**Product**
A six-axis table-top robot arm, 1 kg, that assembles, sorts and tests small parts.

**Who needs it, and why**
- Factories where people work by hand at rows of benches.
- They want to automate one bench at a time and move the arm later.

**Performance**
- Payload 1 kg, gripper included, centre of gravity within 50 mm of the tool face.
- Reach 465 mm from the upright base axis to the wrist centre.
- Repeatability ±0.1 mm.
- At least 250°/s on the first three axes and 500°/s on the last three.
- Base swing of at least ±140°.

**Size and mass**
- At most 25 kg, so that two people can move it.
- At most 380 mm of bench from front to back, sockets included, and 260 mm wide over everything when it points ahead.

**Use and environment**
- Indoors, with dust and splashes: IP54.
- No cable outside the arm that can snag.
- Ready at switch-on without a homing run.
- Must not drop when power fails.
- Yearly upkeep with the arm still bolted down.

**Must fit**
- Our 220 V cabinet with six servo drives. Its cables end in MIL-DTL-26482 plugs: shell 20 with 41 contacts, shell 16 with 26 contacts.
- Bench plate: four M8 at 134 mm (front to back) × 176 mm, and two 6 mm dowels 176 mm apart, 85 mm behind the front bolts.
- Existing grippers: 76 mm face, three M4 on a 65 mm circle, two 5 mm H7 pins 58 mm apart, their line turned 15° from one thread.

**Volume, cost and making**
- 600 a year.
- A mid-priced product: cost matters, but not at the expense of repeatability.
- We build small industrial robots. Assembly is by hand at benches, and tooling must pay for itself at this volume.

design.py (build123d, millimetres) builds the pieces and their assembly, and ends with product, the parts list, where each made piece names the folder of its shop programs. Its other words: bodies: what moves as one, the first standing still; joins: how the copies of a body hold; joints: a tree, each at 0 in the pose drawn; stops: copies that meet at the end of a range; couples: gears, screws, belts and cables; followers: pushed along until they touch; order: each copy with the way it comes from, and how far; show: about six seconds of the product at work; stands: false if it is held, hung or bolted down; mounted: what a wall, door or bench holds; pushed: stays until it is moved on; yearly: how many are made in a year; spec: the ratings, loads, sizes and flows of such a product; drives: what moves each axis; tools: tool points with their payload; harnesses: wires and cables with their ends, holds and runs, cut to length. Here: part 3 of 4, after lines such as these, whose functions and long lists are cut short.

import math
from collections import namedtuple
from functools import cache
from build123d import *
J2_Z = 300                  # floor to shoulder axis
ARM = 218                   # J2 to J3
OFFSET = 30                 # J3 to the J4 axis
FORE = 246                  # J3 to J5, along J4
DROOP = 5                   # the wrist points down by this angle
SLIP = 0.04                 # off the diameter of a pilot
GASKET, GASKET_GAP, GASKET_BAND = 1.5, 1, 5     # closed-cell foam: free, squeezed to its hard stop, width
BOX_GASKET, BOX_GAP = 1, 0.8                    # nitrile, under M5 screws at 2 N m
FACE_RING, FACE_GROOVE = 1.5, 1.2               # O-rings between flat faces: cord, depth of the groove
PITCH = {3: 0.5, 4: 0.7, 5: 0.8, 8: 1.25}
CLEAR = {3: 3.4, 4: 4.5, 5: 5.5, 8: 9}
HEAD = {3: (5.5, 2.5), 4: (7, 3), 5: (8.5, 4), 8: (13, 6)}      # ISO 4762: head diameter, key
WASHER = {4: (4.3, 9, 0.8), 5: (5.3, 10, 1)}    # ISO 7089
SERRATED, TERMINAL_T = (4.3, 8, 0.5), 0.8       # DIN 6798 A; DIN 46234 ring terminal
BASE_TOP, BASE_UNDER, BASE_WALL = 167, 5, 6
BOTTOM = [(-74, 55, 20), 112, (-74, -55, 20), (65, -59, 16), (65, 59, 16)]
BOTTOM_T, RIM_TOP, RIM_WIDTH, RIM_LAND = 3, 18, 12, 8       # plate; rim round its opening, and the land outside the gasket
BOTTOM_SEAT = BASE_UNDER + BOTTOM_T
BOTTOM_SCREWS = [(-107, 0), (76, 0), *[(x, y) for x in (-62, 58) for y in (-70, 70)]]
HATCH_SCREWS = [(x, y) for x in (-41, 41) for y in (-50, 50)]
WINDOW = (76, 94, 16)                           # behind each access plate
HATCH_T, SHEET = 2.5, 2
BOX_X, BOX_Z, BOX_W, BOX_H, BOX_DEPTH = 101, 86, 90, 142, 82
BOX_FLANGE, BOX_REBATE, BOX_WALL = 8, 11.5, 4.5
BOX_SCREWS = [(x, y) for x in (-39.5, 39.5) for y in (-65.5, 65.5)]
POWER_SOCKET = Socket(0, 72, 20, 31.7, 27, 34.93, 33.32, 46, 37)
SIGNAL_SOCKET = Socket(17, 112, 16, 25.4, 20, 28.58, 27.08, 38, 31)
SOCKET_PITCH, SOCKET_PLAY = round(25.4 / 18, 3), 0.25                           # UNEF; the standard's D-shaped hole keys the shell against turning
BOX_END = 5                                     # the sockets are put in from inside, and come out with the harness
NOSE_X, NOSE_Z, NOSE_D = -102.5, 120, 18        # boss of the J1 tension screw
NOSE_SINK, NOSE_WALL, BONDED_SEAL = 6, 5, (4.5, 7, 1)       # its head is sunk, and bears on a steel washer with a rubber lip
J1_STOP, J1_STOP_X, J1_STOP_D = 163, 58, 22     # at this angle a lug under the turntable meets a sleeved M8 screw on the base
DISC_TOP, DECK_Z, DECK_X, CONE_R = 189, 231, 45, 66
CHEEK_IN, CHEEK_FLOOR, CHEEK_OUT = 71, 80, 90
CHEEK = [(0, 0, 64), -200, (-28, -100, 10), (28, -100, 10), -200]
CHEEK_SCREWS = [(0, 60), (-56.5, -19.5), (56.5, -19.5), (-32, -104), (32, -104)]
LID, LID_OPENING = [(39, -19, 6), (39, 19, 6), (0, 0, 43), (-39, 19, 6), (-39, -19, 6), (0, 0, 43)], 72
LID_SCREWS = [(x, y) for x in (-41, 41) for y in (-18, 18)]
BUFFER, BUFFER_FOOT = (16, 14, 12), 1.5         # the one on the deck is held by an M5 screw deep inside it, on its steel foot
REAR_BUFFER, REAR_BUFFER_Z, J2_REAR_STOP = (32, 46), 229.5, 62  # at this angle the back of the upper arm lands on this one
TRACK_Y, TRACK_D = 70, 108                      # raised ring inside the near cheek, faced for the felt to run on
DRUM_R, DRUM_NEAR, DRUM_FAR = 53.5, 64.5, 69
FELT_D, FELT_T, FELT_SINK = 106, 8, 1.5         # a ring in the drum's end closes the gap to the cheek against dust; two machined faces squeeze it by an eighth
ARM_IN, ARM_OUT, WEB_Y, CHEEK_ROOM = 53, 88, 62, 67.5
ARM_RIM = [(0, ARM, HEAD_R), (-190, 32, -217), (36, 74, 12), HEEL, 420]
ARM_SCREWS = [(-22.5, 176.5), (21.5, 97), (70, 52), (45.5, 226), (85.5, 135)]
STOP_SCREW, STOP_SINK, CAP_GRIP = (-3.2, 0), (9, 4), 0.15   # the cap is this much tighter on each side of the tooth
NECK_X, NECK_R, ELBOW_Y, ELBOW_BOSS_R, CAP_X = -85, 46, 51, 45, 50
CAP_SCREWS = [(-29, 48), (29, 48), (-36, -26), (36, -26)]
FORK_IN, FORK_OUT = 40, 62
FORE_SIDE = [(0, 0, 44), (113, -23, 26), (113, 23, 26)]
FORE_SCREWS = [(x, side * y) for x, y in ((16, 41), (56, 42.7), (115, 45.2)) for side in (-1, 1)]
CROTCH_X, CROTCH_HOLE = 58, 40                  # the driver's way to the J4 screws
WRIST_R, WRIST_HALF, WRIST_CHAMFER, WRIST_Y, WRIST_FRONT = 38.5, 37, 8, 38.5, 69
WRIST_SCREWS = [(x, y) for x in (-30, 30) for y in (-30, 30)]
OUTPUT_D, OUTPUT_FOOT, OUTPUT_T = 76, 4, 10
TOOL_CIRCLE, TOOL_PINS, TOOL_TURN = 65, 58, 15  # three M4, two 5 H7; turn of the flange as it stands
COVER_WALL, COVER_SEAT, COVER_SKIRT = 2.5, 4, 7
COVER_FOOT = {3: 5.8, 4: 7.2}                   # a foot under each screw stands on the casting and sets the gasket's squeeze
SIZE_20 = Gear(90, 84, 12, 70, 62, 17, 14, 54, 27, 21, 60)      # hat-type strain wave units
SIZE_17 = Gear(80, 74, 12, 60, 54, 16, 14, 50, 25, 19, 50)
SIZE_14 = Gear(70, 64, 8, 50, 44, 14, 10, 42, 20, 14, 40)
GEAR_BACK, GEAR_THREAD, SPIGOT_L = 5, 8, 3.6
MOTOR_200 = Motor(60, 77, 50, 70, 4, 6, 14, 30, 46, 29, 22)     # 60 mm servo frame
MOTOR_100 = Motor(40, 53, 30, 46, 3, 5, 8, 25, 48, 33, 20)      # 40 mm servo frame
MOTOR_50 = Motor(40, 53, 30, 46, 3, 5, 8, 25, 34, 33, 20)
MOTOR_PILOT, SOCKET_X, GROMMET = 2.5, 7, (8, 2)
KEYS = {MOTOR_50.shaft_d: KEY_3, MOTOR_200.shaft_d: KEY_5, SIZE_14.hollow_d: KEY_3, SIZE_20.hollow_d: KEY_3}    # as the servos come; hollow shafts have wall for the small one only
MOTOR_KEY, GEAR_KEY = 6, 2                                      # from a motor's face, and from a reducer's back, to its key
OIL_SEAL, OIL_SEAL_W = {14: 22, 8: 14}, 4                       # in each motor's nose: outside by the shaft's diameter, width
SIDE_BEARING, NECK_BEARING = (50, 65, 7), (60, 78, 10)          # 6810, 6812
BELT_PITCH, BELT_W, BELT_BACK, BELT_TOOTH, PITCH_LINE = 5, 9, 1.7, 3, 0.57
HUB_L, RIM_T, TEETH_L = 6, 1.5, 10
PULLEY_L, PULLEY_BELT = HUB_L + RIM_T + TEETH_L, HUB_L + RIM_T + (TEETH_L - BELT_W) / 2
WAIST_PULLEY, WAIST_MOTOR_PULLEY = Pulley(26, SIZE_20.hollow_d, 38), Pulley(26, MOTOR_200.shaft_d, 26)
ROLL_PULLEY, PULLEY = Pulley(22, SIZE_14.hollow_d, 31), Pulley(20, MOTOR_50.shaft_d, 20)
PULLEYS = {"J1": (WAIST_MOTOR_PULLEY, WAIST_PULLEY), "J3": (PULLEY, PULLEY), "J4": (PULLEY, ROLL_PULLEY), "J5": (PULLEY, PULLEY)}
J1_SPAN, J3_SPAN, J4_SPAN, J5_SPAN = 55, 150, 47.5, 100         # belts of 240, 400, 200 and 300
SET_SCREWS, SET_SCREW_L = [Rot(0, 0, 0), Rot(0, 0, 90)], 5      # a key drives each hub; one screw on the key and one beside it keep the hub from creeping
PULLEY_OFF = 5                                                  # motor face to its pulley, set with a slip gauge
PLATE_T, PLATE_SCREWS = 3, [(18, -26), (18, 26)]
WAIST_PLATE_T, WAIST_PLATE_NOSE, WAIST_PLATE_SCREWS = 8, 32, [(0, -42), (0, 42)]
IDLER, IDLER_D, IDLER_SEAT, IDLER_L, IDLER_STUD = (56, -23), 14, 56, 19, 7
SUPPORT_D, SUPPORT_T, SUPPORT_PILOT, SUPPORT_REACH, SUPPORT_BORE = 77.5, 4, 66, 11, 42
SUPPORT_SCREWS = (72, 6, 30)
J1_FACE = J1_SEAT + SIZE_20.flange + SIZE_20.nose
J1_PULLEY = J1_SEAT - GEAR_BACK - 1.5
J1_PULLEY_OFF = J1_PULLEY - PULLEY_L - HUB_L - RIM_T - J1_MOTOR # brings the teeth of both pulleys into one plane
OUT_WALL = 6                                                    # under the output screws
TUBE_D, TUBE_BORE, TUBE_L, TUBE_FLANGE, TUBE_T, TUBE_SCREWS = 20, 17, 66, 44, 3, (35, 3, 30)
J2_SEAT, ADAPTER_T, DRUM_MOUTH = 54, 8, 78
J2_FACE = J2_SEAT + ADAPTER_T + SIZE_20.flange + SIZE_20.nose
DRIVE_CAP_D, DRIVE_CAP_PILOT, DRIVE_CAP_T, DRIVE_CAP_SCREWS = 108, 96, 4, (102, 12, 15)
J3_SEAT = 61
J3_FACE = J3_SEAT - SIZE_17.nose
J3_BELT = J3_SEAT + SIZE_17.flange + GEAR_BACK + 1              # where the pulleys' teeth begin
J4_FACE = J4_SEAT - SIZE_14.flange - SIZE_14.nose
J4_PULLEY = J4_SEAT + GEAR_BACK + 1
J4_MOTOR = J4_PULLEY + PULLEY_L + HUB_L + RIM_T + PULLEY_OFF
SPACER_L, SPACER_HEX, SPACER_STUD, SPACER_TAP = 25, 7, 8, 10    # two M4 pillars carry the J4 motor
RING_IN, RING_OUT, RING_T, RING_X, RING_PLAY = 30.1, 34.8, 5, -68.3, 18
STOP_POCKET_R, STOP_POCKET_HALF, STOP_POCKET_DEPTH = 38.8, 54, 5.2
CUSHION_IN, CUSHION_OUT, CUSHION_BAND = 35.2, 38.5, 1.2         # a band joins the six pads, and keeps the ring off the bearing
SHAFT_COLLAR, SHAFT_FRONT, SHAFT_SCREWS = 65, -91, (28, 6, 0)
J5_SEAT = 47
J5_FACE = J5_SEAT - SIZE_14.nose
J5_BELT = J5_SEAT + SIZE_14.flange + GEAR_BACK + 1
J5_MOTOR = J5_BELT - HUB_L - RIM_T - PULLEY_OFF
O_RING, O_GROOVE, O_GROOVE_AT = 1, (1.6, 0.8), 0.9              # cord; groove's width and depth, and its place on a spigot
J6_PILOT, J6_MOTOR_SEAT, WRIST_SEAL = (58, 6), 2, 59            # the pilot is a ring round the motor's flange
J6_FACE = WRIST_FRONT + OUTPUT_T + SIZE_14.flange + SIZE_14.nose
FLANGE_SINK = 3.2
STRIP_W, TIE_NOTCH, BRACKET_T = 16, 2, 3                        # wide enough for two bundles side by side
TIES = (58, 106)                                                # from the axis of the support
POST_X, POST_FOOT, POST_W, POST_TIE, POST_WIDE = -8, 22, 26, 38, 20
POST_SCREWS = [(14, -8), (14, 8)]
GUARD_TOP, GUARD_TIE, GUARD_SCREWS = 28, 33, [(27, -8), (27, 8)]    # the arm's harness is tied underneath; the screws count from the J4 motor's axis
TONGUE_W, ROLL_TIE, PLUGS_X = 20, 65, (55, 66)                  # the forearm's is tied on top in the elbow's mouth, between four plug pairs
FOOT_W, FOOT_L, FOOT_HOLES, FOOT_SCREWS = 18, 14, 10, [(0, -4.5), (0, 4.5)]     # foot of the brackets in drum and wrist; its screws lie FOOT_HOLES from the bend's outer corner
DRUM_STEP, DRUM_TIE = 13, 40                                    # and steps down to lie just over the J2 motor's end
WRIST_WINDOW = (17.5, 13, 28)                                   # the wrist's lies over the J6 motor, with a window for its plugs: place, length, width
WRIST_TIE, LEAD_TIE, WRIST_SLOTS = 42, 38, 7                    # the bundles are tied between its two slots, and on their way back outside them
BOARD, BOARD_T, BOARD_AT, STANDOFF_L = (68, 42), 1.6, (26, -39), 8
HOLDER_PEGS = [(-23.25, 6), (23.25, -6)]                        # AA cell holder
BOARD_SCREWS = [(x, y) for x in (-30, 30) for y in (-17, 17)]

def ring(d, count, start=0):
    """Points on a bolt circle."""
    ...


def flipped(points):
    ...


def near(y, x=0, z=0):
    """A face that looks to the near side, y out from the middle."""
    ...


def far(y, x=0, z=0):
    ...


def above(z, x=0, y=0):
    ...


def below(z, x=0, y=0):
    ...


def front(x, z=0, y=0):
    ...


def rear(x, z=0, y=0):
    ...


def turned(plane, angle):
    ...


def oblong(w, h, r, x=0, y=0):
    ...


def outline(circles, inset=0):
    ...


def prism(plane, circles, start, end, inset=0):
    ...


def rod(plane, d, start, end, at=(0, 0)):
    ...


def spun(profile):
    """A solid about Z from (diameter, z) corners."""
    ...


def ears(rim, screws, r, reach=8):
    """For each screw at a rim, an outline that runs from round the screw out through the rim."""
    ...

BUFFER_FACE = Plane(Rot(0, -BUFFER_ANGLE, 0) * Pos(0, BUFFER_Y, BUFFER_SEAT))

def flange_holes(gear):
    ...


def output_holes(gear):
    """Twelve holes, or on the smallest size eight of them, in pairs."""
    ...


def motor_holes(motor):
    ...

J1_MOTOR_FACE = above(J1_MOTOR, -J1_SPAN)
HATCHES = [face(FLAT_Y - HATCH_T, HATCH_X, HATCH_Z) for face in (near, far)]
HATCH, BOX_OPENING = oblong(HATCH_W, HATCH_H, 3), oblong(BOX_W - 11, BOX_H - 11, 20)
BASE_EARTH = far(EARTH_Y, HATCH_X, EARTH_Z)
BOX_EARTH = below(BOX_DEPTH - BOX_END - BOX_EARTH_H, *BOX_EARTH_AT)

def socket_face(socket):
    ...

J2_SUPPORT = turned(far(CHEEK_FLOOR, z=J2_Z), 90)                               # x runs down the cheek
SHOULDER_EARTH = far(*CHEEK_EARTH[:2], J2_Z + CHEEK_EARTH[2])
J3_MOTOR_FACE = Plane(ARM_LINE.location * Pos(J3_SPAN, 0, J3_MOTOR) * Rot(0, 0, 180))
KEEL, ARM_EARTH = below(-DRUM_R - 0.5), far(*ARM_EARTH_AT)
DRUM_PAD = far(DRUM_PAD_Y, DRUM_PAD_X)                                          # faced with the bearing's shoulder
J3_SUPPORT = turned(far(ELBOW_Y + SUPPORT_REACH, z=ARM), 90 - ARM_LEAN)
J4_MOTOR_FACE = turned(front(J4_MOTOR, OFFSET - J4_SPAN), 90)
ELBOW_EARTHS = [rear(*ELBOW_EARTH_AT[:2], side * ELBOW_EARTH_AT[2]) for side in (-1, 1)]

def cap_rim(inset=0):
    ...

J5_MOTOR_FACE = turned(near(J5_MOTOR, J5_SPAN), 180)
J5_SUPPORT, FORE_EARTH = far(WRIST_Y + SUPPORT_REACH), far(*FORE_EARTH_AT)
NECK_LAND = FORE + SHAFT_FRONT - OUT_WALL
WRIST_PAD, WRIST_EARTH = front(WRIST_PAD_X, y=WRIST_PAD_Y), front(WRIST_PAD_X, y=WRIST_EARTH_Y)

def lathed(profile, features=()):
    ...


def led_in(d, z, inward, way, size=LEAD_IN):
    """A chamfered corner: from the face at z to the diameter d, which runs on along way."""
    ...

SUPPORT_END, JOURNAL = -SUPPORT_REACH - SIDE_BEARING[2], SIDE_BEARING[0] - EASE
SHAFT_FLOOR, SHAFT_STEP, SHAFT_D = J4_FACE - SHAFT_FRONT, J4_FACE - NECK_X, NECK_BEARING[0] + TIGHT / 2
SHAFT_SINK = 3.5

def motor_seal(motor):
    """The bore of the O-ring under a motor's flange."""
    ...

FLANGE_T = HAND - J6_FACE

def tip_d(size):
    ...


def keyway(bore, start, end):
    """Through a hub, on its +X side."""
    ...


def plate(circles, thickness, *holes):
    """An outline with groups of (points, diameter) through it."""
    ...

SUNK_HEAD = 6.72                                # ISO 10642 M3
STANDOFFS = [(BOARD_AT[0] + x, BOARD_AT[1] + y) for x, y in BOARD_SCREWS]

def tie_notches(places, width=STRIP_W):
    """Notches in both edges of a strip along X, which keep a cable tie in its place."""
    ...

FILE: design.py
def cable_bracket(ties):
    x, y = ring(*SUPPORT_SCREWS)[0]
    end, half = ties[-1] + 6, STRIP_W / 2
    with BuildPart() as part:
        add(plate([(x, y, 4.5), (x, -y, 4.5), (x + 12, -half - 6, -6), (end, 2 - half, 2), (end, half - 2, 2), (x + 12, half + 6, -6)], BRACKET_T, ([(x, y), (x, -y)], CLEAR[3])))
        for notch in tie_notches(ties):
            extrude(notch, BRACKET_T, mode=Mode.SUBTRACT)
    return part.part


def make_short_cable_bracket():
    return cable_bracket(TIES[:1])


def make_long_cable_bracket():
    return cable_bracket(TIES)


def angle(foot, upright, width=POST_W):
    """Two flat legs and the bend between them. Each leg's x counts from the outer corner; the foot lies along X, the upright along Z."""
    with BuildPart() as part:
        extrude(foot, SHEET, dir=(0, 0, 1))
        extrude(Plane((0, 0, 0), (0, 0, 1), (1, 0, 0)) * upright, SHEET, dir=(1, 0, 0))
        with BuildSketch(Plane.XZ), Locations((2 * SHEET, 2 * SHEET)):
            Circle(2 * SHEET)
            Circle(SHEET, mode=Mode.SUBTRACT)
            Rectangle(2 * SHEET, 2 * SHEET, align=Align.MAX, mode=Mode.INTERSECT)
        extrude(amount=width / 2, both=True)
    return part.part


def tongue(shoulder, ties, end, width=POST_W):
    """A leg that narrows to a strip for cable ties; end: the last corners of one side."""
    half = [(2 * SHEET, width / 2), (shoulder, width / 2), (shoulder + 7, end[0][1]), *end]
    with BuildSketch() as leg:
        Polygon(*flipped(half), *half[::-1], align=None)
        fillet(leg.vertices().filter_by(lambda v: v.X > ties[-1]), 2)
        add(tie_notches(ties, 2 * end[0][1]), mode=Mode.SUBTRACT)
    return leg.face()


def screwed_leg(length, holes, width=POST_W, corner=2):
    with BuildSketch() as leg:
        with Locations((2 * SHEET, 0)):
            Rectangle(length - 2 * SHEET, width, align=(Align.MIN, Align.CENTER))
        fillet(leg.vertices().group_by(Axis.X)[-1], corner)
        with Locations(*holes):
            Circle(CLEAR[3] / 2, mode=Mode.SUBTRACT)
    return leg.face()


def cable_post_legs():
    return screwed_leg(POST_FOOT, POST_SCREWS), tongue(POST_WIDE, [POST_TIE], [(POST_TIE + 8, STRIP_W / 2)])


def cable_guard_legs():
    """The upright is screwed to the J4 motor's plate; the tongue carries both harnesses and their plugs."""
    holes = [(GUARD_TOP - OFFSET + J4_SPAN - x, y) for x, y in GUARD_SCREWS]
    with BuildSketch() as leg:
        add(tongue(12, [GUARD_TIE], [(ROLL_TIE + 7, TONGUE_W / 2)]))
        with Locations((ROLL_TIE, -5.5), (ROLL_TIE, 5.5)):                      # slots for a tie
            SlotOverall(6, 2.5, mode=Mode.SUBTRACT)
    return leg.face(), screwed_leg(holes[0][0] + 5, holes)


def bracket_foot():
    return screwed_leg(FOOT_L, [(FOOT_HOLES, y) for _, y in FOOT_SCREWS], FOOT_W, 4)


def wrist_bracket_legs():
    """The foot lies behind the J6 motor, the upright along its far side."""
    (x, length, width), frame = WRIST_WINDOW, 3.5
    start, across = x - length / 2 - frame, width + 2 * frame
    with BuildSketch() as upright:
        with Locations((2 * SHEET, 0)):
            Rectangle(start, FOOT_W, align=(Align.MIN, Align.CENTER))
        with Locations((start, 0)):
            RectangleRounded(WRIST_TIE + 6 - start, across, 3, align=(Align.MIN, Align.CENTER))
        with Locations((x, 0)):
            RectangleRounded(length, width, 1.5, mode=Mode.SUBTRACT)
        with Locations(*[((WRIST_TIE + LEAD_TIE) / 2, side * WRIST_SLOTS) for side in (-1, 1)]):
            SlotOverall(WRIST_TIE - LEAD_TIE + 6, 2.5, mode=Mode.SUBTRACT)
        add(tie_notches([LEAD_TIE], across), mode=Mode.SUBTRACT)
    return bracket_foot(), upright.face()


def drum_bracket_legs():
    """The tongue, the web, and the foot, which is bent the other way."""
    web = Pos(DRUM_STEP / 2) * Rectangle(DRUM_STEP - 4 * SHEET, FOOT_W, mode=Mode.PRIVATE).face()
    return tongue(DRUM_TIE - 14, [DRUM_TIE], [(DRUM_TIE + 7, STRIP_W / 2)], FOOT_W), web, bracket_foot()


def make_wrist_cable_bracket():
    return angle(*wrist_bracket_legs(), FOOT_W)


def make_drum_cable_bracket():
    strip, web, foot = drum_bracket_legs()
    with BuildPart() as part:
        add([angle(strip, web, FOOT_W), Pos(SHEET, 0, DRUM_STEP) * Rot(0, 180, 0) * angle(foot, web, FOOT_W)])
    return part.part


def make_cable_post():
    return angle(*cable_post_legs())


def make_cable_guard():
    return angle(*cable_guard_legs())


def rim_gasket(rim, inner, screws, notch, thickness=GASKET):
    """A band under a cover's rim that passes inside the screws and their feet."""
    r = notch / 2 + 0.2
    with BuildPart() as part:
        with BuildSketch():
            add(Face(rim) - (Face(inner) - [Face(outline(ear)) for ear in ears(rim, screws, r + 3)]))
            add([Face(outline(ear)) for ear in ears(rim, screws, r)], mode=Mode.SUBTRACT)
        extrude(amount=thickness)
    return part.part


def make_shoulder_gasket():
    return rim_gasket(outline(CHEEK, 0.3), outline(CHEEK, GASKET_BAND), CHEEK_SCREWS, COVER_FOOT[4])


def make_arm_gasket():
    return rim_gasket(outline(ARM_RIM, 0.3), outline(ARM_RIM, GASKET_BAND), ARM_SCREWS, COVER_FOOT[4])


def make_forearm_gasket():
    return rim_gasket(outline(FORE_SIDE, 0.3), outline(FORE_SIDE, GASKET_BAND), FORE_SCREWS, COVER_FOOT[3])


def make_cap_gasket():
    return rim_gasket(cap_rim(0.3), cap_rim(GASKET_BAND), CAP_SCREWS, COVER_FOOT[3])


def make_box_gasket():
    return rim_gasket(outline(oblong(BOX_W, BOX_H, 2)), outline(BOX_OPENING), BOX_SCREWS, CLEAR[5], BOX_GASKET)


def frame_gasket(rim, opening, thickness=GASKET):
    with BuildPart() as part:
        extrude(Face(rim, [opening]), thickness, dir=(0, 0, 1))
    return part.part


def make_access_gasket():
    return frame_gasket(outline(oblong(*WINDOW), -GASKET_BAND), outline(oblong(*WINDOW)))


def make_bottom_gasket():
    return frame_gasket(outline(BOTTOM, RIM_LAND), outline(BOTTOM, RIM_WIDTH))


def make_lid_gasket():
    return frame_gasket(Wire.make_circle(LID_OPENING / 2 + GASKET_BAND), Wire.make_circle(LID_OPENING / 2))


def make_felt_ring():
    return frame_gasket(Wire.make_circle(FELT_D / 2), Wire.make_circle(SIZE_20.d / 2 - 0.5), FELT_T)


def make_battery_board():
    return plate(oblong(*BOARD, 2), BOARD_T, (BOARD_SCREWS, 3.2), (HOLDER_PEGS, 2.64))

# ================================================================ Bought parts

def socketed(profile, key, top, depth):
    with BuildPart() as part:
        add(spun(profile))
        with BuildSketch(Plane.XY.offset(top)):
            RegularPolygon(key / 2, 6, major_radius=False)
        extrude(amount=-depth, mode=Mode.SUBTRACT)
    return part.part


def cap_screw(d, length):
    head, key = HEAD[d]
    return socketed([(0, -length), (0.78 * d, -length), (d, 0.12 * d - length), (d, 0), (head, 0), (head, 0.9 * d), (0.9 * head, d), (0, d)], key, d, 0.55 * d)


def sunk_screw(length):
    return socketed([(0, -length), (3, -length), (3, (3 - SUNK_HEAD) / 2), (SUNK_HEAD, 0), (0, 0)], 2, 0, 1.3)


def set_screw(length):
    return socketed([(0, -length), (2.3, -length), (3, 0.36 - length), (3, 0), (0, 0)], 1.5, 0, 2)


def washer(bore, outer, width):
    return lathed([(bore, 0), (outer, 0), (outer, width), (bore, width)])


def bearing_ring(size, inner):
    bore, outer, width = size
    race = bore + (outer - bore) / 3
    seat, way = (bore, -1) if inner else (outer, 1)
    race += 0.03 * way
    return lathed([(race, 0), *led_in(seat, 0, way, 1, 0.3), *led_in(seat, width, way, -1, 0.3)[::-1],
                   (race, width), (race, width / 2 + 1), (race + 2, width / 2), (race, width / 2 - 1)])


def o_ring(bore, cord):
    with BuildPart() as part:
        Torus((bore + cord) / 2, cord / 2)
    return part.part


def blanking_plug():
    """The head stops on the wall; one barb seals in the hole, and the other catches behind it."""
    root, tip = CROTCH_HOLE - 1, CROTCH_HOLE + 0.8
    barbs = [corner for z in (6, 3.5) for corner in ((root, z + 2.5), (tip, z))]
    return lathed([(0, 2), (root - 4, 2), (root - 4, barbs[0][1]), *barbs, (CROTCH_HOLE, barbs[-1][1]), (CROTCH_HOLE, 0),
                   (CROTCH_HOLE + 3, 0), (CROTCH_HOLE + 3, -1), (0, -1)])


def buffer():
    with BuildPart() as part:
        Box(*BUFFER, align=(Align.CENTER, Align.CENTER, Align.MIN))
        fillet(part.edges().filter_by(Axis.Z), 2)
        chamfer(part.edges().group_by(Axis.Z)[-1], 1)
        with Locations((0, 0, BUFFER[2])):
            CounterBoreHole(CLEAR[5] / 2, HEAD[5][0] / 2 + 0.1, BUFFER[2] - BUFFER_FOOT)
    return part.part


def stop_sleeve():
    head = HEAD[8][0] + 0.2
    return lathed([(CLEAR[8], 0), (J1_STOP_D, 0), *led_in(J1_STOP_D, BUFFER[2], 1, -1, 1)[::-1], (head, BUFFER[2]), (head, BUFFER_FOOT), (CLEAR[8], BUFFER_FOOT)])


def spacer():
    with BuildPart() as part:
        with BuildSketch():
            RegularPolygon(SPACER_HEX / 2, 6, major_radius=False)
        extrude(amount=SPACER_L)
        add(rod(Plane.XY, 4, -SPACER_STUD, 0))
        add(rod(Plane.XY, 4, SPACER_L - SPACER_TAP, SPACER_L), mode=Mode.SUBTRACT)
    return part.part


SOCKET_IN, SOCKET_NUT = 16, 4


def base_socket(socket):
    *_, d, out, thread, flat, flange, seal = socket
    back, floor, groove = -BOX_END - 4, -BOX_END - FACE_GROOVE, (seal - 0.5, seal + 2 * FACE_RING + 0.5)
    with BuildPart() as part:
        add(lathed([(0, -SOCKET_IN), (d - 4, -SOCKET_IN), (d - 4, back), (flange, back), (flange, -BOX_END), (groove[1], -BOX_END), (groove[1], floor),
                    (groove[0], floor), (groove[0], -BOX_END), (thread, -BOX_END), (thread, SOCKET_NUT + 2), (d - 3, SOCKET_NUT + 2), (d - 3, 10),
                    (d, 11), (d, out - 4), (d - 3, out), (d - 5.5, out), (d - 5.5, out - 13), (0, out - 13)]))
        with Locations((0, flat - thread / 2, -BOX_END)):
            Box(thread, thread - flat + 0.2, BOX_END + SOCKET_NUT + 2, align=(Align.CENTER, Align.MIN, Align.MIN), mode=Mode.SUBTRACT)
    return part.part


def socket_nut(socket):
    with BuildPart() as part:
        with BuildSketch():
            Circle(socket.thread / 2 + 3.5)
            Rectangle(socket.thread + 4, 2 * socket.thread, mode=Mode.INTERSECT)
            Circle(socket.thread / 2, mode=Mode.SUBTRACT)
        extrude(amount=SOCKET_NUT)
    return part.part


def belt(sizes, span, *idlers):
    """Round two pulleys, the motor's at the origin."""
    path = [(0, 0, tip_d(sizes[0]) / 2), *[(x, y, -IDLER_D / 2 - BELT_BACK) for x, y in idlers], (span, 0, tip_d(sizes[1]) / 2)]
    with BuildPart() as part:
        with BuildSketch():
            add(Face(outline(path, -BELT_BACK), [outline(path)]))
            for run in outline(path, 0.6).edges().filter_by(GeomType.LINE):     # teeth on the free runs only
                with Locations(*[run.position_at(s / run.length) for s in range(10, int(run.length) - 8, BELT_PITCH)]):
                    Circle(BELT_TOOTH / 2)
        extrude(amount=BELT_W)
    return part.part


def idler_axle():
    return socketed([(0, -IDLER_STUD), (4, -IDLER_STUD), (4, 0), (10, 0), (10, 5.7), (6, 5.7), (6, IDLER_L - 1.7), (9, IDLER_L - 1.7), (9, IDLER_L), (0, IDLER_L)], 3, IDLER_L, 3)


def idler_roller():
    return lathed([(6.06, 6), (IDLER_D, 6), (IDLER_D, IDLER_L - 2), (6.06, IDLER_L - 2)])


def parallel_key(key):
    with BuildPart() as part:
        with BuildSketch():
            SlotOverall(key.length, key.side)
        extrude(amount=key.side)
    return part.part


def key_seat(d, start, onward=1):
    """The floor of the closed seat in a shaft's +X side, which runs from start along Z."""
    return turned(rear(d / 2 - KEYS[d].shaft, start + onward * KEYS[d].length / 2), 90)


def input_key_seat(gear, shaft):
    return key_seat(shaft, -gear.nose - gear.flange - GEAR_BACK - GEAR_KEY, -1)


def motor_section(motor):
    with BuildSketch() as section:
        Rectangle(motor.frame, motor.frame)
        Circle(motor.corner_d / 2, mode=Mode.INTERSECT)
        with Locations(*motor_holes(motor)):
            Circle(HEAD[motor.screw][0] / 2 + 1.5, mode=Mode.SUBTRACT)
    return section.face()


def motor_stator(motor):
    """The mounting face lies at z = 0, the shaft points up."""
    with BuildPart() as part:
        with BuildSketch():
            Rectangle(motor.frame, motor.frame)
            Circle(motor.corner_d / 2, mode=Mode.INTERSECT)
            with Locations(*motor_holes(motor)):
                Circle(CLEAR[motor.screw] / 2, mode=Mode.SUBTRACT)
        extrude(amount=-motor.flange)
        extrude(motor_section(motor), -motor.stator)
        add(rod(Plane.XY, motor.pilot - SLIP / 2, 0, MOTOR_PILOT))
        add([rod(Plane.XY, motor.shaft_d + 0.06, -motor.stator, MOTOR_PILOT), rod(Plane.XY, motor.frame / 2 + 0.6, 4 - motor.stator, -8)], mode=Mode.SUBTRACT)
        add(rod(Plane.XY, OIL_SEAL[motor.shaft_d], MOTOR_PILOT - OIL_SEAL_W, MOTOR_PILOT), mode=Mode.SUBTRACT)
    return part.part


def motor_oil_seal(motor):
    """Its lip faces outward, and runs on the round of the shaft below the key."""
    d, outer, back = motor.shaft_d, OIL_SEAL[motor.shaft_d], MOTOR_PILOT - OIL_SEAL_W
    return lathed([(d + 1, back), (outer, back), (outer, MOTOR_PILOT), (outer - 2, MOTOR_PILOT), (outer - 2, back + 1.2), (d + 2.6, back + 1.2),
                   (d + 2, back + 3.5), (d, back + 3.2), (d, back + 2.6)])


def motor_rotor(motor):
    d, tail, magnets = motor.shaft_d, -motor.stator - motor.brake - 4, motor.frame / 2
    with BuildPart() as part:
        add(spun([(0, tail), (d, tail), (d, 4.1 - motor.stator), (magnets, 4.1 - motor.stator), (magnets, -8.1), (d, -8.1), *led_in(d, motor.shaft_l, 1, -1, 0.3)[::-1], (0, motor.shaft_l)]))
        add(key_seat(d, MOTOR_KEY) * parallel_key(KEYS[d]), mode=Mode.SUBTRACT)
    return part.part


def motor_brake(motor):
    with BuildPart() as part:
        extrude(Pos(Z=-motor.stator) * motor_section(motor), -motor.brake)
        add(rod(Plane.XY, motor.shaft_d + 0.2, -100, 0), mode=Mode.SUBTRACT)
    return part.part


def motor_sockets(motor, outlet):
    """Where power and encoder wires meet the encoder's cap. outlet: sockets in its side or its end, or flying leads."""
    end = -motor.stator - motor.brake - motor.encoder
    return [below(end, x) if outlet == "end" else far(motor.frame / 2, x, end + motor.encoder / 2) for x in (1 - SOCKET_X, SOCKET_X)]


def motor_encoder(motor, outlet="side"):
    top = -motor.stator - motor.brake
    with BuildPart() as part:
        extrude(Pos(Z=top) * motor_section(motor), -motor.encoder)
        add(rod(Plane.XY, motor.shaft_d + 0.2, top - 4.5, 0), mode=Mode.SUBTRACT)
        for mouth, (w, h, depth) in zip(motor_sockets(motor, outlet), ((10.3, 7.3, 6), (8.4, 5.4, 4.5))):   # Micro-Fit 2x3, DF11 2x3
            if outlet == "lead":
                add(rod(mouth, GROMMET[0], 0, GROMMET[1]))
            else:
                add(prism(mouth, oblong(w, h, 0.2), -depth, 0), mode=Mode.SUBTRACT)
    return part.part


def reducer_output(gear, hollow=False):
    """Circular spline and inner ring of the crossed-roller bearing. The output face lies at z = 0."""
    end, cup, hole = SPIGOT_L + 0.3 - gear.nose - gear.flange, gear.out_circle - 7, gear.hollow_d + 0.06 if hollow else 0
    with BuildPart() as part:
        add(spun([(hole, 0), *led_in(gear.out_d - SLIP / 2, 0, 1, -1), (gear.out_d - SLIP / 2, -gear.nose - 1), (gear.out_d + 4, -gear.nose - 3), (gear.out_d, -gear.nose - 5),
                  (gear.out_d, end), (cup, end), (cup, -4), (hole, -4)]))
        add([rod(Plane.XY, 3, -GEAR_THREAD - 1, 0, p) for p in output_holes(gear)], mode=Mode.SUBTRACT)
    return part.part


def reducer_housing(gear, shaft=None):
    """Outer ring and flexspline; with a shaft, also the cover that bears it."""
    back, flex, race = -gear.nose - gear.flange, gear.out_circle - 7.2, gear.out_d + 0.1
    brim = back + SPIGOT_L + 0.2
    cover = [(gear.back_d, back), (gear.back_d, back - GEAR_BACK), (shaft + 0.06, back - GEAR_BACK), (shaft + 0.06, brim - 0.15)] if shaft else \
        [*led_in(gear.spigot, back, -1, 1), (gear.spigot, brim - 0.15)]
    with BuildPart() as part:
        add(spun([(race, -gear.nose), *led_in(gear.d - SLIP / 2, -gear.nose, 1, -1, 0.2), *led_in(gear.d - SLIP / 2, back, 1, 1, 0.2)[::-1], *cover,
                  (flex - 1, brim - 0.15), (flex - 1, -5), (flex, -5), (flex, brim), (race, brim), (race, -gear.nose - 5), (race + 4, -gear.nose - 3), (race, -gear.nose - 1)]))
        add([rod(Plane.XY, CLEAR[3], back, 0, p) for p in flange_holes(gear)], mode=Mode.SUBTRACT)
    return part.part


def hub_screw_z(gear):
    return 7 - gear.nose - gear.flange


def wave_generator(gear, shaft=None, hollow=False, motor=None):
    """On its own shaft, solid or hollow, or with a hub for a motor's shaft."""
    back = -gear.nose - gear.flange - GEAR_BACK
    end = back - PULLEY_L - 1.5
    with BuildPart() as part:
        add(rod(Plane.XY, gear.out_circle - 8.3, -14, -6))
        if motor:
            add(rod(Plane.XY, motor.shaft_d + 12, hub_screw_z(gear) - 2.7, -6))
            add([rod(Plane.XY, motor.shaft_d, back, 0), *[turn * rod(rear(0, hub_screw_z(gear)), 3, 2, 20) for turn in SET_SCREWS]], mode=Mode.SUBTRACT)
            add(keyway(motor.shaft_d, back, 0), mode=Mode.SUBTRACT)
        else:
            add(rod(Plane.XY, shaft, end, -1 if hollow else -6))
            add(input_key_seat(gear, shaft) * parallel_key(KEYS[shaft]), mode=Mode.SUBTRACT)
        if hollow:
            add(rod(Plane.XY, gear.bore, end, 0), mode=Mode.SUBTRACT)
    return part.part


# ================================================================ Where each copy goes, in the order of assembly

RED, BLACK, AMBER = "#d3151c", "#18181a", "#b8661a"
PLACES, BOUGHT, JOINS, JOINTS, COUPLES = {}, {}, [], [], []
BODIES = {"base": []}
FRAMES = {"base": Location(), "shoulder": Location(), "upper arm": Pos(0, 0, J2_Z), "elbow": Pos(0, 0, J2_Z + ARM), "forearm": Pos(-FORE, 0, J2_Z + ARM + OFFSET)}
FRAMES["wrist"] = FRAMES["flange"] = FRAMES["forearm"] * Rot(0, -DROOP, 0)
OVER, IN_REBATE = Rot(180, 0, 0), Pos(Z=-(GASKET + GASKET_GAP) / 2)


def on(link, plane=Plane.XY, lift=0):
    """A face of a link, in the robot's frame."""
    return FRAMES[link] * plane.location * Pos(Z=lift)


def spot(place, *point):
    return [round(v, 3) for v in (place * Pos(*point)).position]


def way(place, *direction):
    return [round(v, 6) for v in (place * Pos(*direction or (0, 0, 1))).position - place.position]


def put(piece, body_name, place):
    PLACES.setdefault(piece, []).append(place)
    BODIES.setdefault(body_name, []).append(name := f"{piece}-{len(PLACES[piece])}")
    return name


def buy(piece, body_name, place, bought, **facts):
    BOUGHT[piece] = {"bought": bought, **facts}
    return put(piece, body_name, place)


def step(copies, place=None, travel=40, side=1):
    """Copies come in along the normal of a place."""
    copies = [copies] if isinstance(copies, str) else list(copies)
    return {"put": copies, "from": way(place, 0, 0, side), "travel": travel} if place else {"put": copies}


def group(name, steps, place, travel, side=1):
    return [{"group": name, "steps": steps}, step("@" + name, place, travel, side)]


def screws(d, length, link, place, points, through=2):
    return step([buy(f"Screw M{d}x{length}", link, place * Pos(*p), f"ISO4762 M{d}x{length}", finish="nickel steel") for p in points], place, length + through)


def washers(d, link, place, points):
    return step([buy(f"Washer M{d}", link, place * Pos(*p), f"ISO7089 M{d}") for p in points], place, 10)


def key_in(body_name, place, shaft, seat):
    size, floor = "{0}x{0}x{1}".format(*KEYS[shaft]), place * seat.location
    return step(buy(f"Key {size}", body_name, floor, f"parallel key DIN 6885 A {size}", finish="steel", material="steel"), floor, 10)


def grub(body_name, place, shaft, z):
    """The steps for a hub's two set screws: the first bears on the key, the second on the shaft."""
    tips = shaft / 2 - KEYS[shaft].shaft + KEYS[shaft].side, shaft / 2
    tops = [place * turn * rear(tip + SET_SCREW_L, z).location for turn, tip in zip(SET_SCREWS, tips)]
    return [step(buy(f"Set screw M3x{SET_SCREW_L}", body_name, top, f"ISO4026 M3x{SET_SCREW_L}"), top, 10) for top in tops]


def sunk_screws(place, points):
    return step([buy("Sunk screw M3x8", "base", place * Pos(*p), "ISO10642 M3x8", finish="nickel steel") for p in points], place, 12)


def face_seal(piece, link, face, bore):
    """An O-ring in a groove under a face."""
    return buy(piece, link, face * Pos(Z=-FACE_GROOVE / 2), f"ORING {bore}x{FACE_RING}")


# link, casting, seat, and the way in which the wires leave
EARTHS = {"box earth": ("base", "Rear box-1", Plane(rear(BOX_X + BOX_GAP, BOX_Z).location * BOX_EARTH.location), (0, 0, -1)),
          "base earth": ("base", "Base-1", BASE_EARTH, (0, 0, 1)),
          "shoulder earth": ("shoulder", "Shoulder-1", SHOULDER_EARTH, (0.6, 0, 0.8)),
          "arm earth": ("upper arm", "Upper arm-1", ARM_EARTH, (0, 0, -1)),
          "elbow earth": ("elbow", "Elbow-1", ELBOW_EARTHS[0], (0, -1, 0)),
          "onward earth": ("elbow", "Elbow-1", ELBOW_EARTHS[1], (0, 1, 0)),
          "forearm earth": ("forearm", "Forearm-1", FORE_EARTH, (1, 0, 0)),
          "wrist earth": ("wrist", "Wrist-1", WRIST_EARTH, (0, 0, -1))}


def earth_screw(name, length=8):
    """On bare metal: a serrated washer, the harness's ring terminal, and a screw that does nothing else."""
    link, _, plane, _ = EARTHS[name]
    seat = on(link, plane)
    return [step(buy("Serrated washer", link, seat, "serrated lock washer DIN 6798 A4.3", finish="zinc steel", material="steel", grams=0.2), seat, 10),
            screws(4, length, link, seat * Pos(Z=SERRATED[2] + TERMINAL_T), [(0, 0)])]


def buffer_on(link, seat):
    block = buy("Buffer", link, seat, "polyurethane stop buffer {}x{}x{}, 90 Shore A, on a steel foot".format(*BUFFER), material="TPU", finish=f"{AMBER} plastic", grams=5)
    return [step(block, seat, 150), screws(5, 10, link, seat * Pos(Z=BUFFER_FOOT), [(0, 0)])]


def female(d, start, end, pitch=None):
    return {"male": False, "d": d, "pitch": pitch or PITCH[d], "from": list(start), "to": list(end)}


def male(d, length, pitch=None):
    return {**female(d, (0, 0, 0), (0, 0, -length), pitch), "male": True}


def hinge(name, parent, child, place, **facts):
    JOINTS.append({"name": name, "type": "hinge", "on": parent, "moves": child, "at": spot(place), "axis": way(place), **facts})


# watts, rated torque and current; grams of stator, rotor, brake and encoder
MOTOR_DATA = {MOTOR_200: (200, 0.64, 1.5, (560, 200, 270, 70)), MOTOR_100: (100, 0.32, 1.1, (300, 100, 200, 40)), MOTOR_50: (50, 0.16, 0.6, (210, 80, 200, 40))}
SOCKETS, MOTORS = {}, {}


def servo(axis, motor, link, rotor_body, place, outlet):
    watts, torque, amps, grams = MOTOR_DATA[motor]
    name = f"AC servo motor 220 V {watts} W {torque} N m, {motor.frame} mm frame, with oil seal, 24 V spring brake and absolute encoder"
    parts = ("stator", "rotor", "brake", "encoder" if outlet == "side" else f"{outlet} encoder")
    finishes = ("black paint", "steel", "aluminium", "black plastic")
    SOCKETS[axis] = [place * mouth.location for mouth in motor_sockets(motor, outlet)], amps
    MOTORS[axis] = [buy(f"Motor {watts} W {part}", rotor_body if part == "rotor" else link, place, name, grams=g, finish=finish, material="steel" if part == "rotor" else "aluminium")
                    for part, g, finish in zip(parts, grams, finishes)]
    return [*MOTORS[axis], buy(f"Motor {watts} W oil seal", link, place, name, grams=1, finish="black rubber", material="rubber")]


def reducer(axis, gear, size, ratio, kind, housing_body, output_body, place, grams, motor=None):
    name = f"strain wave reducer size {size}, ratio {ratio}, {kind}, with sealed crossed-roller output bearing"
    taps = [female(3, (*p, 0), (*p, -GEAR_THREAD - 1)) for p in output_holes(gear)]
    hub = [female(3, *[spot(turn, motor.shaft_d / 2 + out, 0, hub_screw_z(gear)) for out in (6, 0)]) for turn in SET_SCREWS] if motor else []
    copies = [buy(f"{axis} {part}", body_name, place, name, grams=g, finish=finish, material="steel", threads=threads) for part, body_name, g, finish, threads in
              zip(("flexspline and outer ring", "circular spline and inner ring", "wave generator"), (housing_body, output_body, f"{axis} input"), grams,
                  ("blackened steel", "steel", "steel"), ([], taps, hub))]
    joint = next(j for j in JOINTS if j["name"] == axis)
    JOINTS.append({"name": f"{axis} input", "type": "hinge", "on": housing_body, "moves": f"{axis} input", "at": spot(place), "axis": joint["axis"]})
    carried = joint["moves"] == housing_body
    COUPLES.append({"follows": f"{axis} input", "drive": axis, "ratio": (ratio + 1) * (-1 if carried else 1), "between": [copies[2], copies[not carried]], "unit": True})
    return copies


def motor_key(body_name, place, motor):
    return key_in(body_name, place, motor.shaft_d, key_seat(motor.shaft_d, MOTOR_KEY))


def input_key(axis, place, gear):
    shaft = PULLEYS[axis][1].bore
    return key_in(f"{axis} input", place, shaft, input_key_seat(gear, shaft))


def pulley_on(piece, size, body_name, place):
    """The pulley, and the steps that lock it."""
    return put(piece, body_name, place), grub(body_name, place, size.bore, HUB_L / 2)


def belt_motor(axis, motor, link, face, holder="Motor plate", outlet="side"):
    """A motor with its plate and pulley, built aside. The face's x points to the reducer."""
    rotor_body = f"{axis} rotor"
    hinge(rotor_body, link, rotor_body, face)
    waist = motor is MOTOR_200
    case = face * Rot(0, 0, 0 if waist else -90)        # sockets in its side look toward the reducer, or on J1 to the far side
    steps = [step(servo(axis, motor, link, rotor_body, case, outlet)), motor_key(rotor_body, case, motor)]
    piece, size, off = ("Waist motor pulley", WAIST_MOTOR_PULLEY, J1_PULLEY_OFF) if waist else ("Pulley", PULLEY, PULLEY_OFF)
    wheel, lock = pulley_on(piece, size, rotor_body, case * Pos(Z=off))
    mount = [step(put(holder, link, face), face), screws(motor.screw, 12 if waist else 8, link, face * Pos(Z=-motor.flange) * OVER, motor_holes(motor))]
    return wheel, steps + ([step(wheel, face), *lock, *mount] if waist else [*mount, step(wheel, face), *lock])


def belt_on(axis, span, link, place, driven, driver):
    length = round(2 * span + sum(size.teeth for size in PULLEYS[axis]) * BELT_PITCH / 2)
    band = buy(f"{axis} belt", link, place, f"toothed belt HTD {length}-5M-{BELT_W}", material="rubber", finish="black rubber", grams=round(length / 28))
    COUPLES.append({"follows": f"{axis} rotor", "drive": f"{axis} input", "between": [driver, driven], "belt": band})
    return band


def slipped_on(band):
    return {"put": [band], "in_place": "threaded"}      # an endless belt, slipped over pulleys that lie in the open while the motor is slid in


def bearing(name, size, outer_body, inner_body, place, grams):
    bought = f"sealed ball bearing {name}-2RS {size[0]}x{size[1]}x{size[2]}"
    return [buy(f"Bearing {name} {part} ring", body_name, place, bought, grams=g, finish="steel", material="steel")
            for part, body_name, g in zip(("outer", "inner"), (outer_body, inner_body), grams)]


def side_support(fork, link, casting, seat, bracket):
    """The far side of a joint: the bearing is pressed into the link through the fork, which then takes the support, its liner and its cable bracket."""
    rings = bearing("6810", SIDE_BEARING, link, fork, seat * Pos(Z=SUPPORT_END), (32, 20))
    support, strip, holes = put("Side support", fork, seat), put(bracket, fork, seat * Pos(Z=SUPPORT_T)), ring(*SUPPORT_SCREWS)
    JOINS.append([rings[0], casting, "press"])          # with retaining compound, as the warm casting eases the fit
    return [step(rings, seat, 55), step(support, seat, 55), screws(3, 12, fork, seat * Pos(Z=SUPPORT_T), holes[1:-1]),
            step(put("Cable liner", fork, seat), seat), step(strip, seat), screws(3, 12, fork, seat * Pos(Z=SUPPORT_T + BRACKET_T), [holes[0], holes[-1]])]


def direct_drive(axis, gear, motor, link, face, adapter, unit, output):
    """Adapter, wave generator and reducer on a motor, built aside. Two O-rings and the motor's oil seal keep the grease in."""
    groove = output * Pos(Z=O_GROOVE_AT + O_GROOVE[0] / 2 - gear.nose - gear.flange)
    seal = buy(f"{axis} O-ring", link, groove, f"ORING {gear.spigot - 2 * O_GROOVE[1]}x{O_RING}")
    under = face_seal(f"{axis} motor O-ring", link, face * OVER, motor_seal(motor))
    return [step(servo(axis, motor, link, f"{axis} input", face, "lead" if motor is MOTOR_200 else "side")), motor_key(f"{axis} input", face, motor),
            step(under, face), step(adapter, face), screws(motor.screw, 12, link, face * Pos(Z=-motor.flange) * OVER, motor_holes(motor)), step(seal, face),
            step(unit[2], face), *grub(f"{axis} input", output, motor.shaft_d, hub_screw_z(gear)), step(unit[:2], face)]


def socket_in(piece, socket, box, contacts, grams):
    face, facts = box * socket_face(socket).location, dict(finish="nickel steel", material="brass")
    shell = buy(piece, "base", face, f"sealed circular jam-nut socket MIL-DTL-26482, shell {socket.shell}, {contacts}", grams=grams,
                threads=[male(socket.thread, -SOCKET_NUT - 2, SOCKET_PITCH)], **facts)
    nut = buy(f"{piece} nut", "base", face, f"jam nut for shell {socket.shell}", grams=12, threads=[female(socket.thread, (0, 0, 0), (0, 0, SOCKET_NUT), SOCKET_PITCH)], **facts)
    return [step(face_seal(f"{piece} O-ring", "base", face * Pos(Z=-BOX_END), socket.seal), face, 90, -1), step(shell, face, 120, -1), step(nut, face)]


def cover_on(piece, gasket, link, face, d, length, points, turned_over=False):
    lid = face * Pos(Z=GASKET_GAP)
    sheet = face * Pos(Z=GASKET_GAP / 2) * (OVER if turned_over else Location()) * Pos(Z=-GASKET / 2)
    return [step(put(gasket, link, sheet), face, 50), step(put(piece, link, lid), face, 50), screws(d, length, link, lid * Pos(Z=COVER_SEAT), points)]


# ---------------------------------------------------------------- Axes
# The controller couples these ranges: J2 stays above -113 while J1 is beyond 135 either way (rear box), and past -110 it opens J3 (base);
# J3 stays above -53 while J4 is rolled (drum).
hinge("J1", "base", "shoulder", on("base", above(J1_FACE)), range=[-160, 160])
hinge("J2", "shoulder", "upper arm", on("upper arm", far(0)), range=[-120, 60])
hinge("J3", "upper arm", "elbow", on("elbow", far(0)), range=[-60, 180])
hinge("J4", "elbow", "forearm", on("elbow", front(NECK_X, OFFSET)), range=[-180, 180])
hinge("J5", "forearm", "wrist", on("forearm", far(0)), range=[DROOP - 110, DROOP + 110])
hinge("J6", "wrist", "flange", on("wrist", front(-J6_FACE)), range=[-360, 360])
BELT_LIFT = PULLEY_OFF + PULLEY_BELT

# ---------------------------------------------------------------- J1
ORDER = [step(put("Base", "base", on("base")))]
output, face, nose = on("base", above(J1_FACE)), on("base", J1_MOTOR_FACE), on("base", front(NOSE_X + NOSE_SINK, NOSE_Z))
unit = reducer("J1", SIZE_20, 20, 100, "hollow shaft", "base", "shoulder", output, (520, 280, 250))
driven, lock = pulley_on("Waist pulley", WAIST_PULLEY, "J1 input", on("base", below(J1_PULLEY)))
driver, steps = belt_motor("J1", MOTOR_200, "base", face, "Waist motor plate")
band = belt_on("J1", J1_SPAN, "base", face * Pos(Z=J1_PULLEY_OFF + PULLEY_BELT), driven, driver)     # it comes in with the motor, over the driven pulley's open end
stop = on("base", above(BASE_TOP, J1_STOP_X))
ORDER += [*group("J1 reducer", [step(unit), input_key("J1", output, SIZE_20), step(driven, output, side=-1), *lock], output, 80),
          screws(3, 20, "base", output * Pos(Z=-SIZE_20.nose), flange_holes(SIZE_20)),
          *group("J1 motor", [*steps, step(band, face)], face, 170, -1), washers(4, "base", face * OVER, WAIST_PLATE_SCREWS),
          screws(4, 16, "base", face * OVER * Pos(Z=WASHER[4][2]), WAIST_PLATE_SCREWS),
          step(buy("Stop sleeve", "base", stop, f"polyurethane stop sleeve {J1_STOP_D}x{BUFFER[2]} for M8, 90 Shore A, on a steel foot",
                   material="TPU", finish=f"{AMBER} plastic", grams=7), stop),
          screws(8, 16, "base", stop * Pos(Z=BUFFER_FOOT), [(0, 0)]),
          step(buy("Bonded seal", "base", nose, "bonded seal washer M4 {}x{}x{}, steel with a nitrile lip".format(*BONDED_SEAL), finish="zinc steel", material="steel", grams=0.2), nose),
          step(buy("Tension screw", "base", nose * Pos(Z=BONDED_SEAL[2]), "ISO4762 M4x16", finish="blackened steel"), nose)]
land, deck = output * Pos(Z=OUT_WALL), on("shoulder", above(DECK_Z))
ORDER += [step(put("Shoulder", "shoulder", on("shoulder")), output), screws(3, 12, "shoulder", land, output_holes(SIZE_20)),
          step(put("Waist shaft", "shoulder", land), land, 250), screws(3, 8, "shoulder", land * Pos(Z=TUBE_T), ring(*TUBE_SCREWS)),
          step(put("Lid gasket", "shoulder", deck * IN_REBATE), deck, 150),
          step(put("Shoulder lid", "shoulder", deck), deck, 150), screws(3, 8, "shoulder", deck * Pos(Z=SHEET), LID_SCREWS),
          *buffer_on("shoulder", on("shoulder", above(REAR_BUFFER_Z, *REAR_BUFFER)))]

# ---------------------------------------------------------------- J2
output, face = [on("upper arm", turned(near(y), -60)) for y in (J2_FACE, J2_SEAT)]      # the motor's leads point to the heel
cap = on("upper arm", near(CHEEK_FLOOR))
link = put("Upper arm", "upper arm", on("upper arm"))
support = side_support("shoulder", "upper arm", link, on("shoulder", J2_SUPPORT), "Short cable bracket")
unit = reducer("J2", SIZE_20, 20, 100, "for a motor shaft", "upper arm", "shoulder", output, (390, 300, 160), MOTOR_200)
seal = put("Felt ring", "upper arm", on("upper arm", near((DRUM_NEAR - FELT_SINK + TRACK_Y - FELT_T) / 2)))
stop, pad = on("upper arm", BUFFER_FACE), on("upper arm", DRUM_PAD)
DRUM_BRACKET = pad * Pos(FOOT_HOLES - SHEET, 0, SHEET - DRUM_STEP)
JOINS.append(["Stop cap-1", "Stop block-1", "press"])
ORDER += [*group("upper arm", [step(link), step(put("Stop block", "upper arm", stop), stop), screws(5, 10, "upper arm", stop * Pos(Z=-STOP_SINK[1]), [STOP_SCREW]),
                               step(put("Stop cap", "upper arm", stop), stop),
                               step(put("Drum cable bracket", "upper arm", DRUM_BRACKET), pad), screws(3, 8, "upper arm", pad * Pos(Z=SHEET), FOOT_SCREWS)], Rot(0, 35, 0), 200),
          step(seal, on("base", front(0)), 150),
          *group("J2 drive", direct_drive("J2", SIZE_20, MOTOR_200, "upper arm", face, put("Motor adapter", "upper arm", face), unit, output), output, 160),
          screws(3, 30, "upper arm", output * Pos(Z=-SIZE_20.nose), flange_holes(SIZE_20)),
          step(put("Drive cap", "shoulder", cap), cap), screws(3, 10, "shoulder", cap * Pos(Z=DRIVE_CAP_T), ring(*DRIVE_CAP_SCREWS)),
          screws(3, 12, "shoulder", output * Pos(Z=DRIVE_CAP_T), output_holes(SIZE_20)), *support]

# ---------------------------------------------------------------- J3
output, face = on("elbow", near(J3_FACE)), on("upper arm", J3_MOTOR_FACE)
link = put("Elbow", "elbow", on("elbow"))
support = side_support("upper arm", "elbow", link, on("upper arm", J3_SUPPORT), "Long cable bracket")
unit = reducer("J3", SIZE_17, 17, 80, "input shaft", "upper arm", "elbow", output * OVER, (420, 220, 120))
driven, lock = pulley_on("Pulley", PULLEY, "J3 input", on("elbow", near(J3_BELT + PULLEY_L)) * OVER)
driver, steps = belt_motor("J3", MOTOR_100, "upper arm", face, outlet="end")
ORDER += [step(link, on("base"), 150), *group("J3 reducer", [step(unit), input_key("J3", output * OVER, SIZE_17), step(driven, output), *lock], output, 70),
          screws(3, 20, "upper arm", on("elbow", near(J3_SEAT + SIZE_17.flange)), flange_holes(SIZE_17)),
          screws(3, 12, "elbow", on("elbow", far(OUT_WALL - J3_FACE)), output_holes(SIZE_17), 130), *support,
          *group("J3 motor", steps, face, 140), screws(3, 10, "upper arm", face * Pos(Z=PLATE_T), PLATE_SCREWS),
          slipped_on(belt_on("J3", J3_SPAN, "upper arm", face * Pos(Z=BELT_LIFT), driven, driver))]

# ---------------------------------------------------------------- J4
output, face = on("elbow", front(J4_FACE, OFFSET)), on("elbow", J4_MOTOR_FACE)
unit = reducer("J4", SIZE_14, 14, 50, "hollow shaft", "elbow", "forearm", output, (250, 130, 120))
driven, lock = pulley_on("Roll pulley", ROLL_PULLEY, "J4 input", output * Pos(Z=J4_FACE - J4_PULLEY) * OVER)
driver, steps = belt_motor("J4", MOTOR_50, "elbow", face, "Roll motor plate")
GUARD, loose = on("elbow", below(GUARD_TOP, J4_MOTOR)), on("elbow", turned(front(RING_X, OFFSET), -90))
steps += [step(put("Cable guard", "elbow", GUARD), face, 110, -1), screws(3, 5, "elbow", face * OVER * Pos(Z=SHEET), GUARD_SCREWS),
          step(belt_on("J4", J4_SPAN, "elbow", face * Pos(Z=BELT_LIFT), driven, driver), face)]
shaft, rings = put("Roll shaft", "forearm", output), bearing("6812", NECK_BEARING, "elbow", "forearm", on("elbow", rear(NECK_X, OFFSET)), (65, 40))
stop, cushion = put("Stop ring", "J4 stop", loose), put("Stop cushion", "elbow", loose * Pos(Z=STOP_POCKET_DEPTH + CUSHION_BAND) * OVER)
hinge("J4 stop", "elbow", "J4 stop", loose, range=[-RING_PLAY, RING_PLAY])
pillars = [buy("Spacer", "elbow", face * Pos(*p, PLATE_T + SPACER_L) * OVER, f"hexagon pillar M4x{SPACER_L}, male and female", finish="zinc steel", material="steel", grams=8,
               threads=[male(4, SPACER_STUD), female(4, (0, 0, SPACER_L), (0, 0, SPACER_L - SPACER_TAP))]) for p in PLATE_SCREWS]
JOINS += [[rings[1], shaft, "press"],                   # with retaining compound
          ["Blanking plug-1", "Forearm-1", "press"]]
ORDER += [*group("J4 reducer", [step(unit), input_key("J4", output, SIZE_14), step(driven, output, side=-1), *lock], output, 90),
          screws(3, 16, "elbow", output * Pos(Z=-SIZE_14.nose), flange_holes(SIZE_14)),
          step(stop, output), step(cushion, output),
          *group("J4 shaft", [step(shaft), step(rings, output, side=-1)], output, 40),
          screws(3, 16, "forearm", output * Pos(Z=SHAFT_FLOOR - SHAFT_SINK), output_holes(SIZE_14)),
          step(pillars, face, 120, -1), {"group": "J4 motor", "steps": steps}, {"put": ["@J4 motor"], "path": [[12, 0, 0], [108, 0, 4]]},
          washers(4, "elbow", face * OVER, PLATE_SCREWS), screws(4, 12, "elbow", face * OVER * Pos(Z=WASHER[4][2]), PLATE_SCREWS),
          step(put("Cable sleeve", "forearm", output * Pos(Z=SHAFT_FLOOR)), output, 80), step(put("Forearm", "forearm", on("forearm")), output),
          screws(4, 12, "forearm", on("forearm", front(NECK_LAND)), ring(*SHAFT_SCREWS)),
          step(buy("Blanking plug", "forearm", on("forearm", rear(CROTCH_X)), f"blanking plug {CROTCH_HOLE} mm", material="TPE", finish=f"{RED} plastic", grams=4), output, 120)]

# ---------------------------------------------------------------- J5
output, face, stud = on("forearm", near(J5_FACE)), on("forearm", J5_MOTOR_FACE), on("forearm", near(IDLER_SEAT, *IDLER))
link = put("Wrist", "wrist", on("wrist"))
WRIST_BRACKET = on("wrist", WRIST_PAD) * Pos(-FOOT_HOLES)
support = side_support("forearm", "wrist", link, on("forearm", J5_SUPPORT), "Long cable bracket")

unit = reducer("J5", SIZE_14, 14, 50, "input shaft", "forearm", "wrist", output * OVER, (270, 135, 75))
PLACES["J5 circular spline and inner ring"] = [on("wrist", far(-J5_FACE))]
driven, lock = pulley_on("Pulley", PULLEY, "J5 input", on("forearm", near(J5_BELT + PULLEY_L)) * OVER)
driver, steps = belt_motor("J5", MOTOR_50, "forearm", face, outlet="end")
idler = [buy(f"Idler {part}", body_name, stud, f"belt idler roller {IDLER_D}x11 with needle bearing and M4 stud", finish="steel", material="steel", grams=g, threads=threads)
         for part, body_name, g, threads in (("axle", "forearm", 7, [male(4, IDLER_STUD)]), ("roller", "J5 idler", 10, []))]
hinge("J5 idler", "forearm", "J5 idler", stud)
ORDER += [step(link, on("base", front(0)), 110), *group("J5 reducer", [step(unit), input_key("J5", output * OVER, SIZE_14), step(driven, output), *lock], output, 60),
          screws(3, 16, "forearm", on("forearm", near(J5_SEAT + SIZE_14.flange)), flange_holes(SIZE_14)),
          screws(3, 12, "wrist", on("wrist", far(OUT_WALL - J5_FACE)), output_holes(SIZE_14), 95),
          {"put": [put("Wrist cable bracket", "wrist", WRIST_BRACKET)], "path": [way(on("wrist"), -3, 0, 0), [0, 80, 0]]},
          screws(3, 8, "wrist", on("wrist", WRIST_PAD, SHEET), FOOT_SCREWS), *support,
          *group("J5 motor", steps, face, 120), screws(3, 10, "forearm", face * Pos(Z=PLATE_T), PLATE_SCREWS),
          step(idler, stud),
          slipped_on(belt_on("J5", J5_SPAN, "forearm", on("forearm", near(J5_MOTOR + BELT_LIFT)), driven, driver))]
COUPLES.append({"follows": "J5 idler", "drive": "J5 input", "between": [idler[1], driven], "belt": "J5 belt-1", "crossed": True})      # it runs on the belt's back

# ---------------------------------------------------------------- J6
output, foot = on("wrist", turned(front(-J6_FACE), 90)), on("wrist", front(-WRIST_FRONT))
unit = reducer("J6", SIZE_14, 14, 50, "for a motor shaft", "wrist", "flange", output, (205, 135, 70), MOTOR_50)
tool = output * Rot(0, 0, TOOL_TURN - 90)
PLACES["J6 circular spline and inner ring"] = [tool]
ORDER += [*earth_screw("wrist earth", 6), step(face_seal("Wrist O-ring", "wrist", foot, WRIST_SEAL), foot),
          *group("J6 drive", [*direct_drive("J6", SIZE_14, MOTOR_50, "wrist", foot * Pos(Z=-J6_MOTOR_SEAT) * Rot(0, 0, 90), put("Output housing", "wrist", foot), unit, output),
                              screws(3, 16, "wrist", output * Pos(Z=-SIZE_14.nose), flange_holes(SIZE_14))], output, 120),
          screws(4, 10, "wrist", foot * Pos(Z=OUTPUT_FOOT), WRIST_SCREWS),
          step(put("Tool flange", "flange", tool * Rot(0, 0, -TOOL_TURN)), tool), screws(3, 12, "flange", tool * Pos(Z=FLANGE_T - FLANGE_SINK), output_holes(SIZE_14))]

# ---------------------------------------------------------------- Bottom plate with the battery board; rear box, built on the end of the harness
FLOOR = on("base", above(BOTTOM_SEAT))
POST, BOARD_PLACE, BOX = FLOOR * Pos(POST_X), FLOOR * Pos(*BOARD_AT, STANDOFF_L - BOTTOM_T), on("base", rear(BOX_X, BOX_Z), BOX_GAP)
standoffs = [buy("Standoff", "base", FLOOR * Pos(*p, -BOTTOM_T), f"STANDOFF M3x{STANDOFF_L}") for p in STANDOFFS]
JOINS += [[standoff, "Bottom plate-1", "press"] for standoff in standoffs]      # self-clinching: the plate flows into a groove under the head
ORDER += [step(put("Bottom gasket", "base", FLOOR * OVER * IN_REBATE), FLOOR, 30, -1),
          *group("bottom plate", [
              step(put("Bottom plate", "base", FLOOR * OVER)), step(standoffs, FLOOR, 15, -1),
              step(put("Cable post", "base", POST), FLOOR), screws(3, 5, "base", POST * Pos(Z=SHEET), POST_SCREWS),
              step(put("Battery board", "base", BOARD_PLACE), FLOOR), screws(3, 5, "base", BOARD_PLACE * Pos(Z=BOARD_T), BOARD_SCREWS)], FLOOR, 100, -1),
          screws(3, 8, "base", FLOOR * OVER * Pos(Z=BOTTOM_T), BOTTOM_SCREWS),
          step(put("Box gasket", "base", BOX * Pos(Z=-(BOX_GAP + BOX_GASKET) / 2)), BOX),
          *group("rear box", [step(put("Rear box", "base", BOX)), *socket_in("Power socket", POWER_SOCKET, BOX, "41 crimp contacts size 20, 600 V 7.5 A, earth leading", 90),
                              *socket_in("Signal socket", SIGNAL_SOCKET, BOX, "26 crimp contacts size 20", 55), *earth_screw("box earth")], BOX, 40),
          washers(5, "base", BOX * Pos(Z=BOX_FLANGE), BOX_SCREWS), screws(5, 20, "base", BOX * Pos(Z=BOX_FLANGE + WASHER[5][2]), BOX_SCREWS)]

# ---------------------------------------------------------------- Earth screws, plates and covers, after the harness
for name in list(EARTHS)[1:-1]:
    ORDER += earth_screw(name)
for seat in (on("base", HATCHES[0]), on("base", turned(HATCHES[1], 180))):
    ORDER += [step(put("Access gasket", "base", seat * IN_REBATE), seat), step(put("Access plate", "base", seat), seat), sunk_screws(seat * Pos(Z=HATCH_T), HATCH_SCREWS)]
for seat in (near(CHEEK_OUT, z=J2_Z), turned(far(CHEEK_OUT, z=J2_Z), 180)):
    ORDER += cover_on("Shoulder cover", "Shoulder gasket", "shoulder", on("shoulder", seat), 4, 12, CHEEK_SCREWS)
ORDER += cover_on("Belt cover", "Arm gasket", "upper arm", on("upper arm", near(ARM_OUT)), 4, 12, ARM_SCREWS)
ORDER += cover_on("Cable cover", "Arm gasket", "upper arm", on("upper arm", far(ARM_OUT)), 4, 12, flipped(ARM_SCREWS), True)
for seat in (near(FORK_OUT), far(FORK_OUT)):
    ORDER += cover_on("Forearm cover", "Forearm gasket", "forearm", on("forearm", seat), 3, 12, FORE_SCREWS)
ORDER += cover_on("Elbow cap", "Cap gasket", "elbow", on("elbow", rear(CAP_X)), 3, 10, CAP_SCREWS)
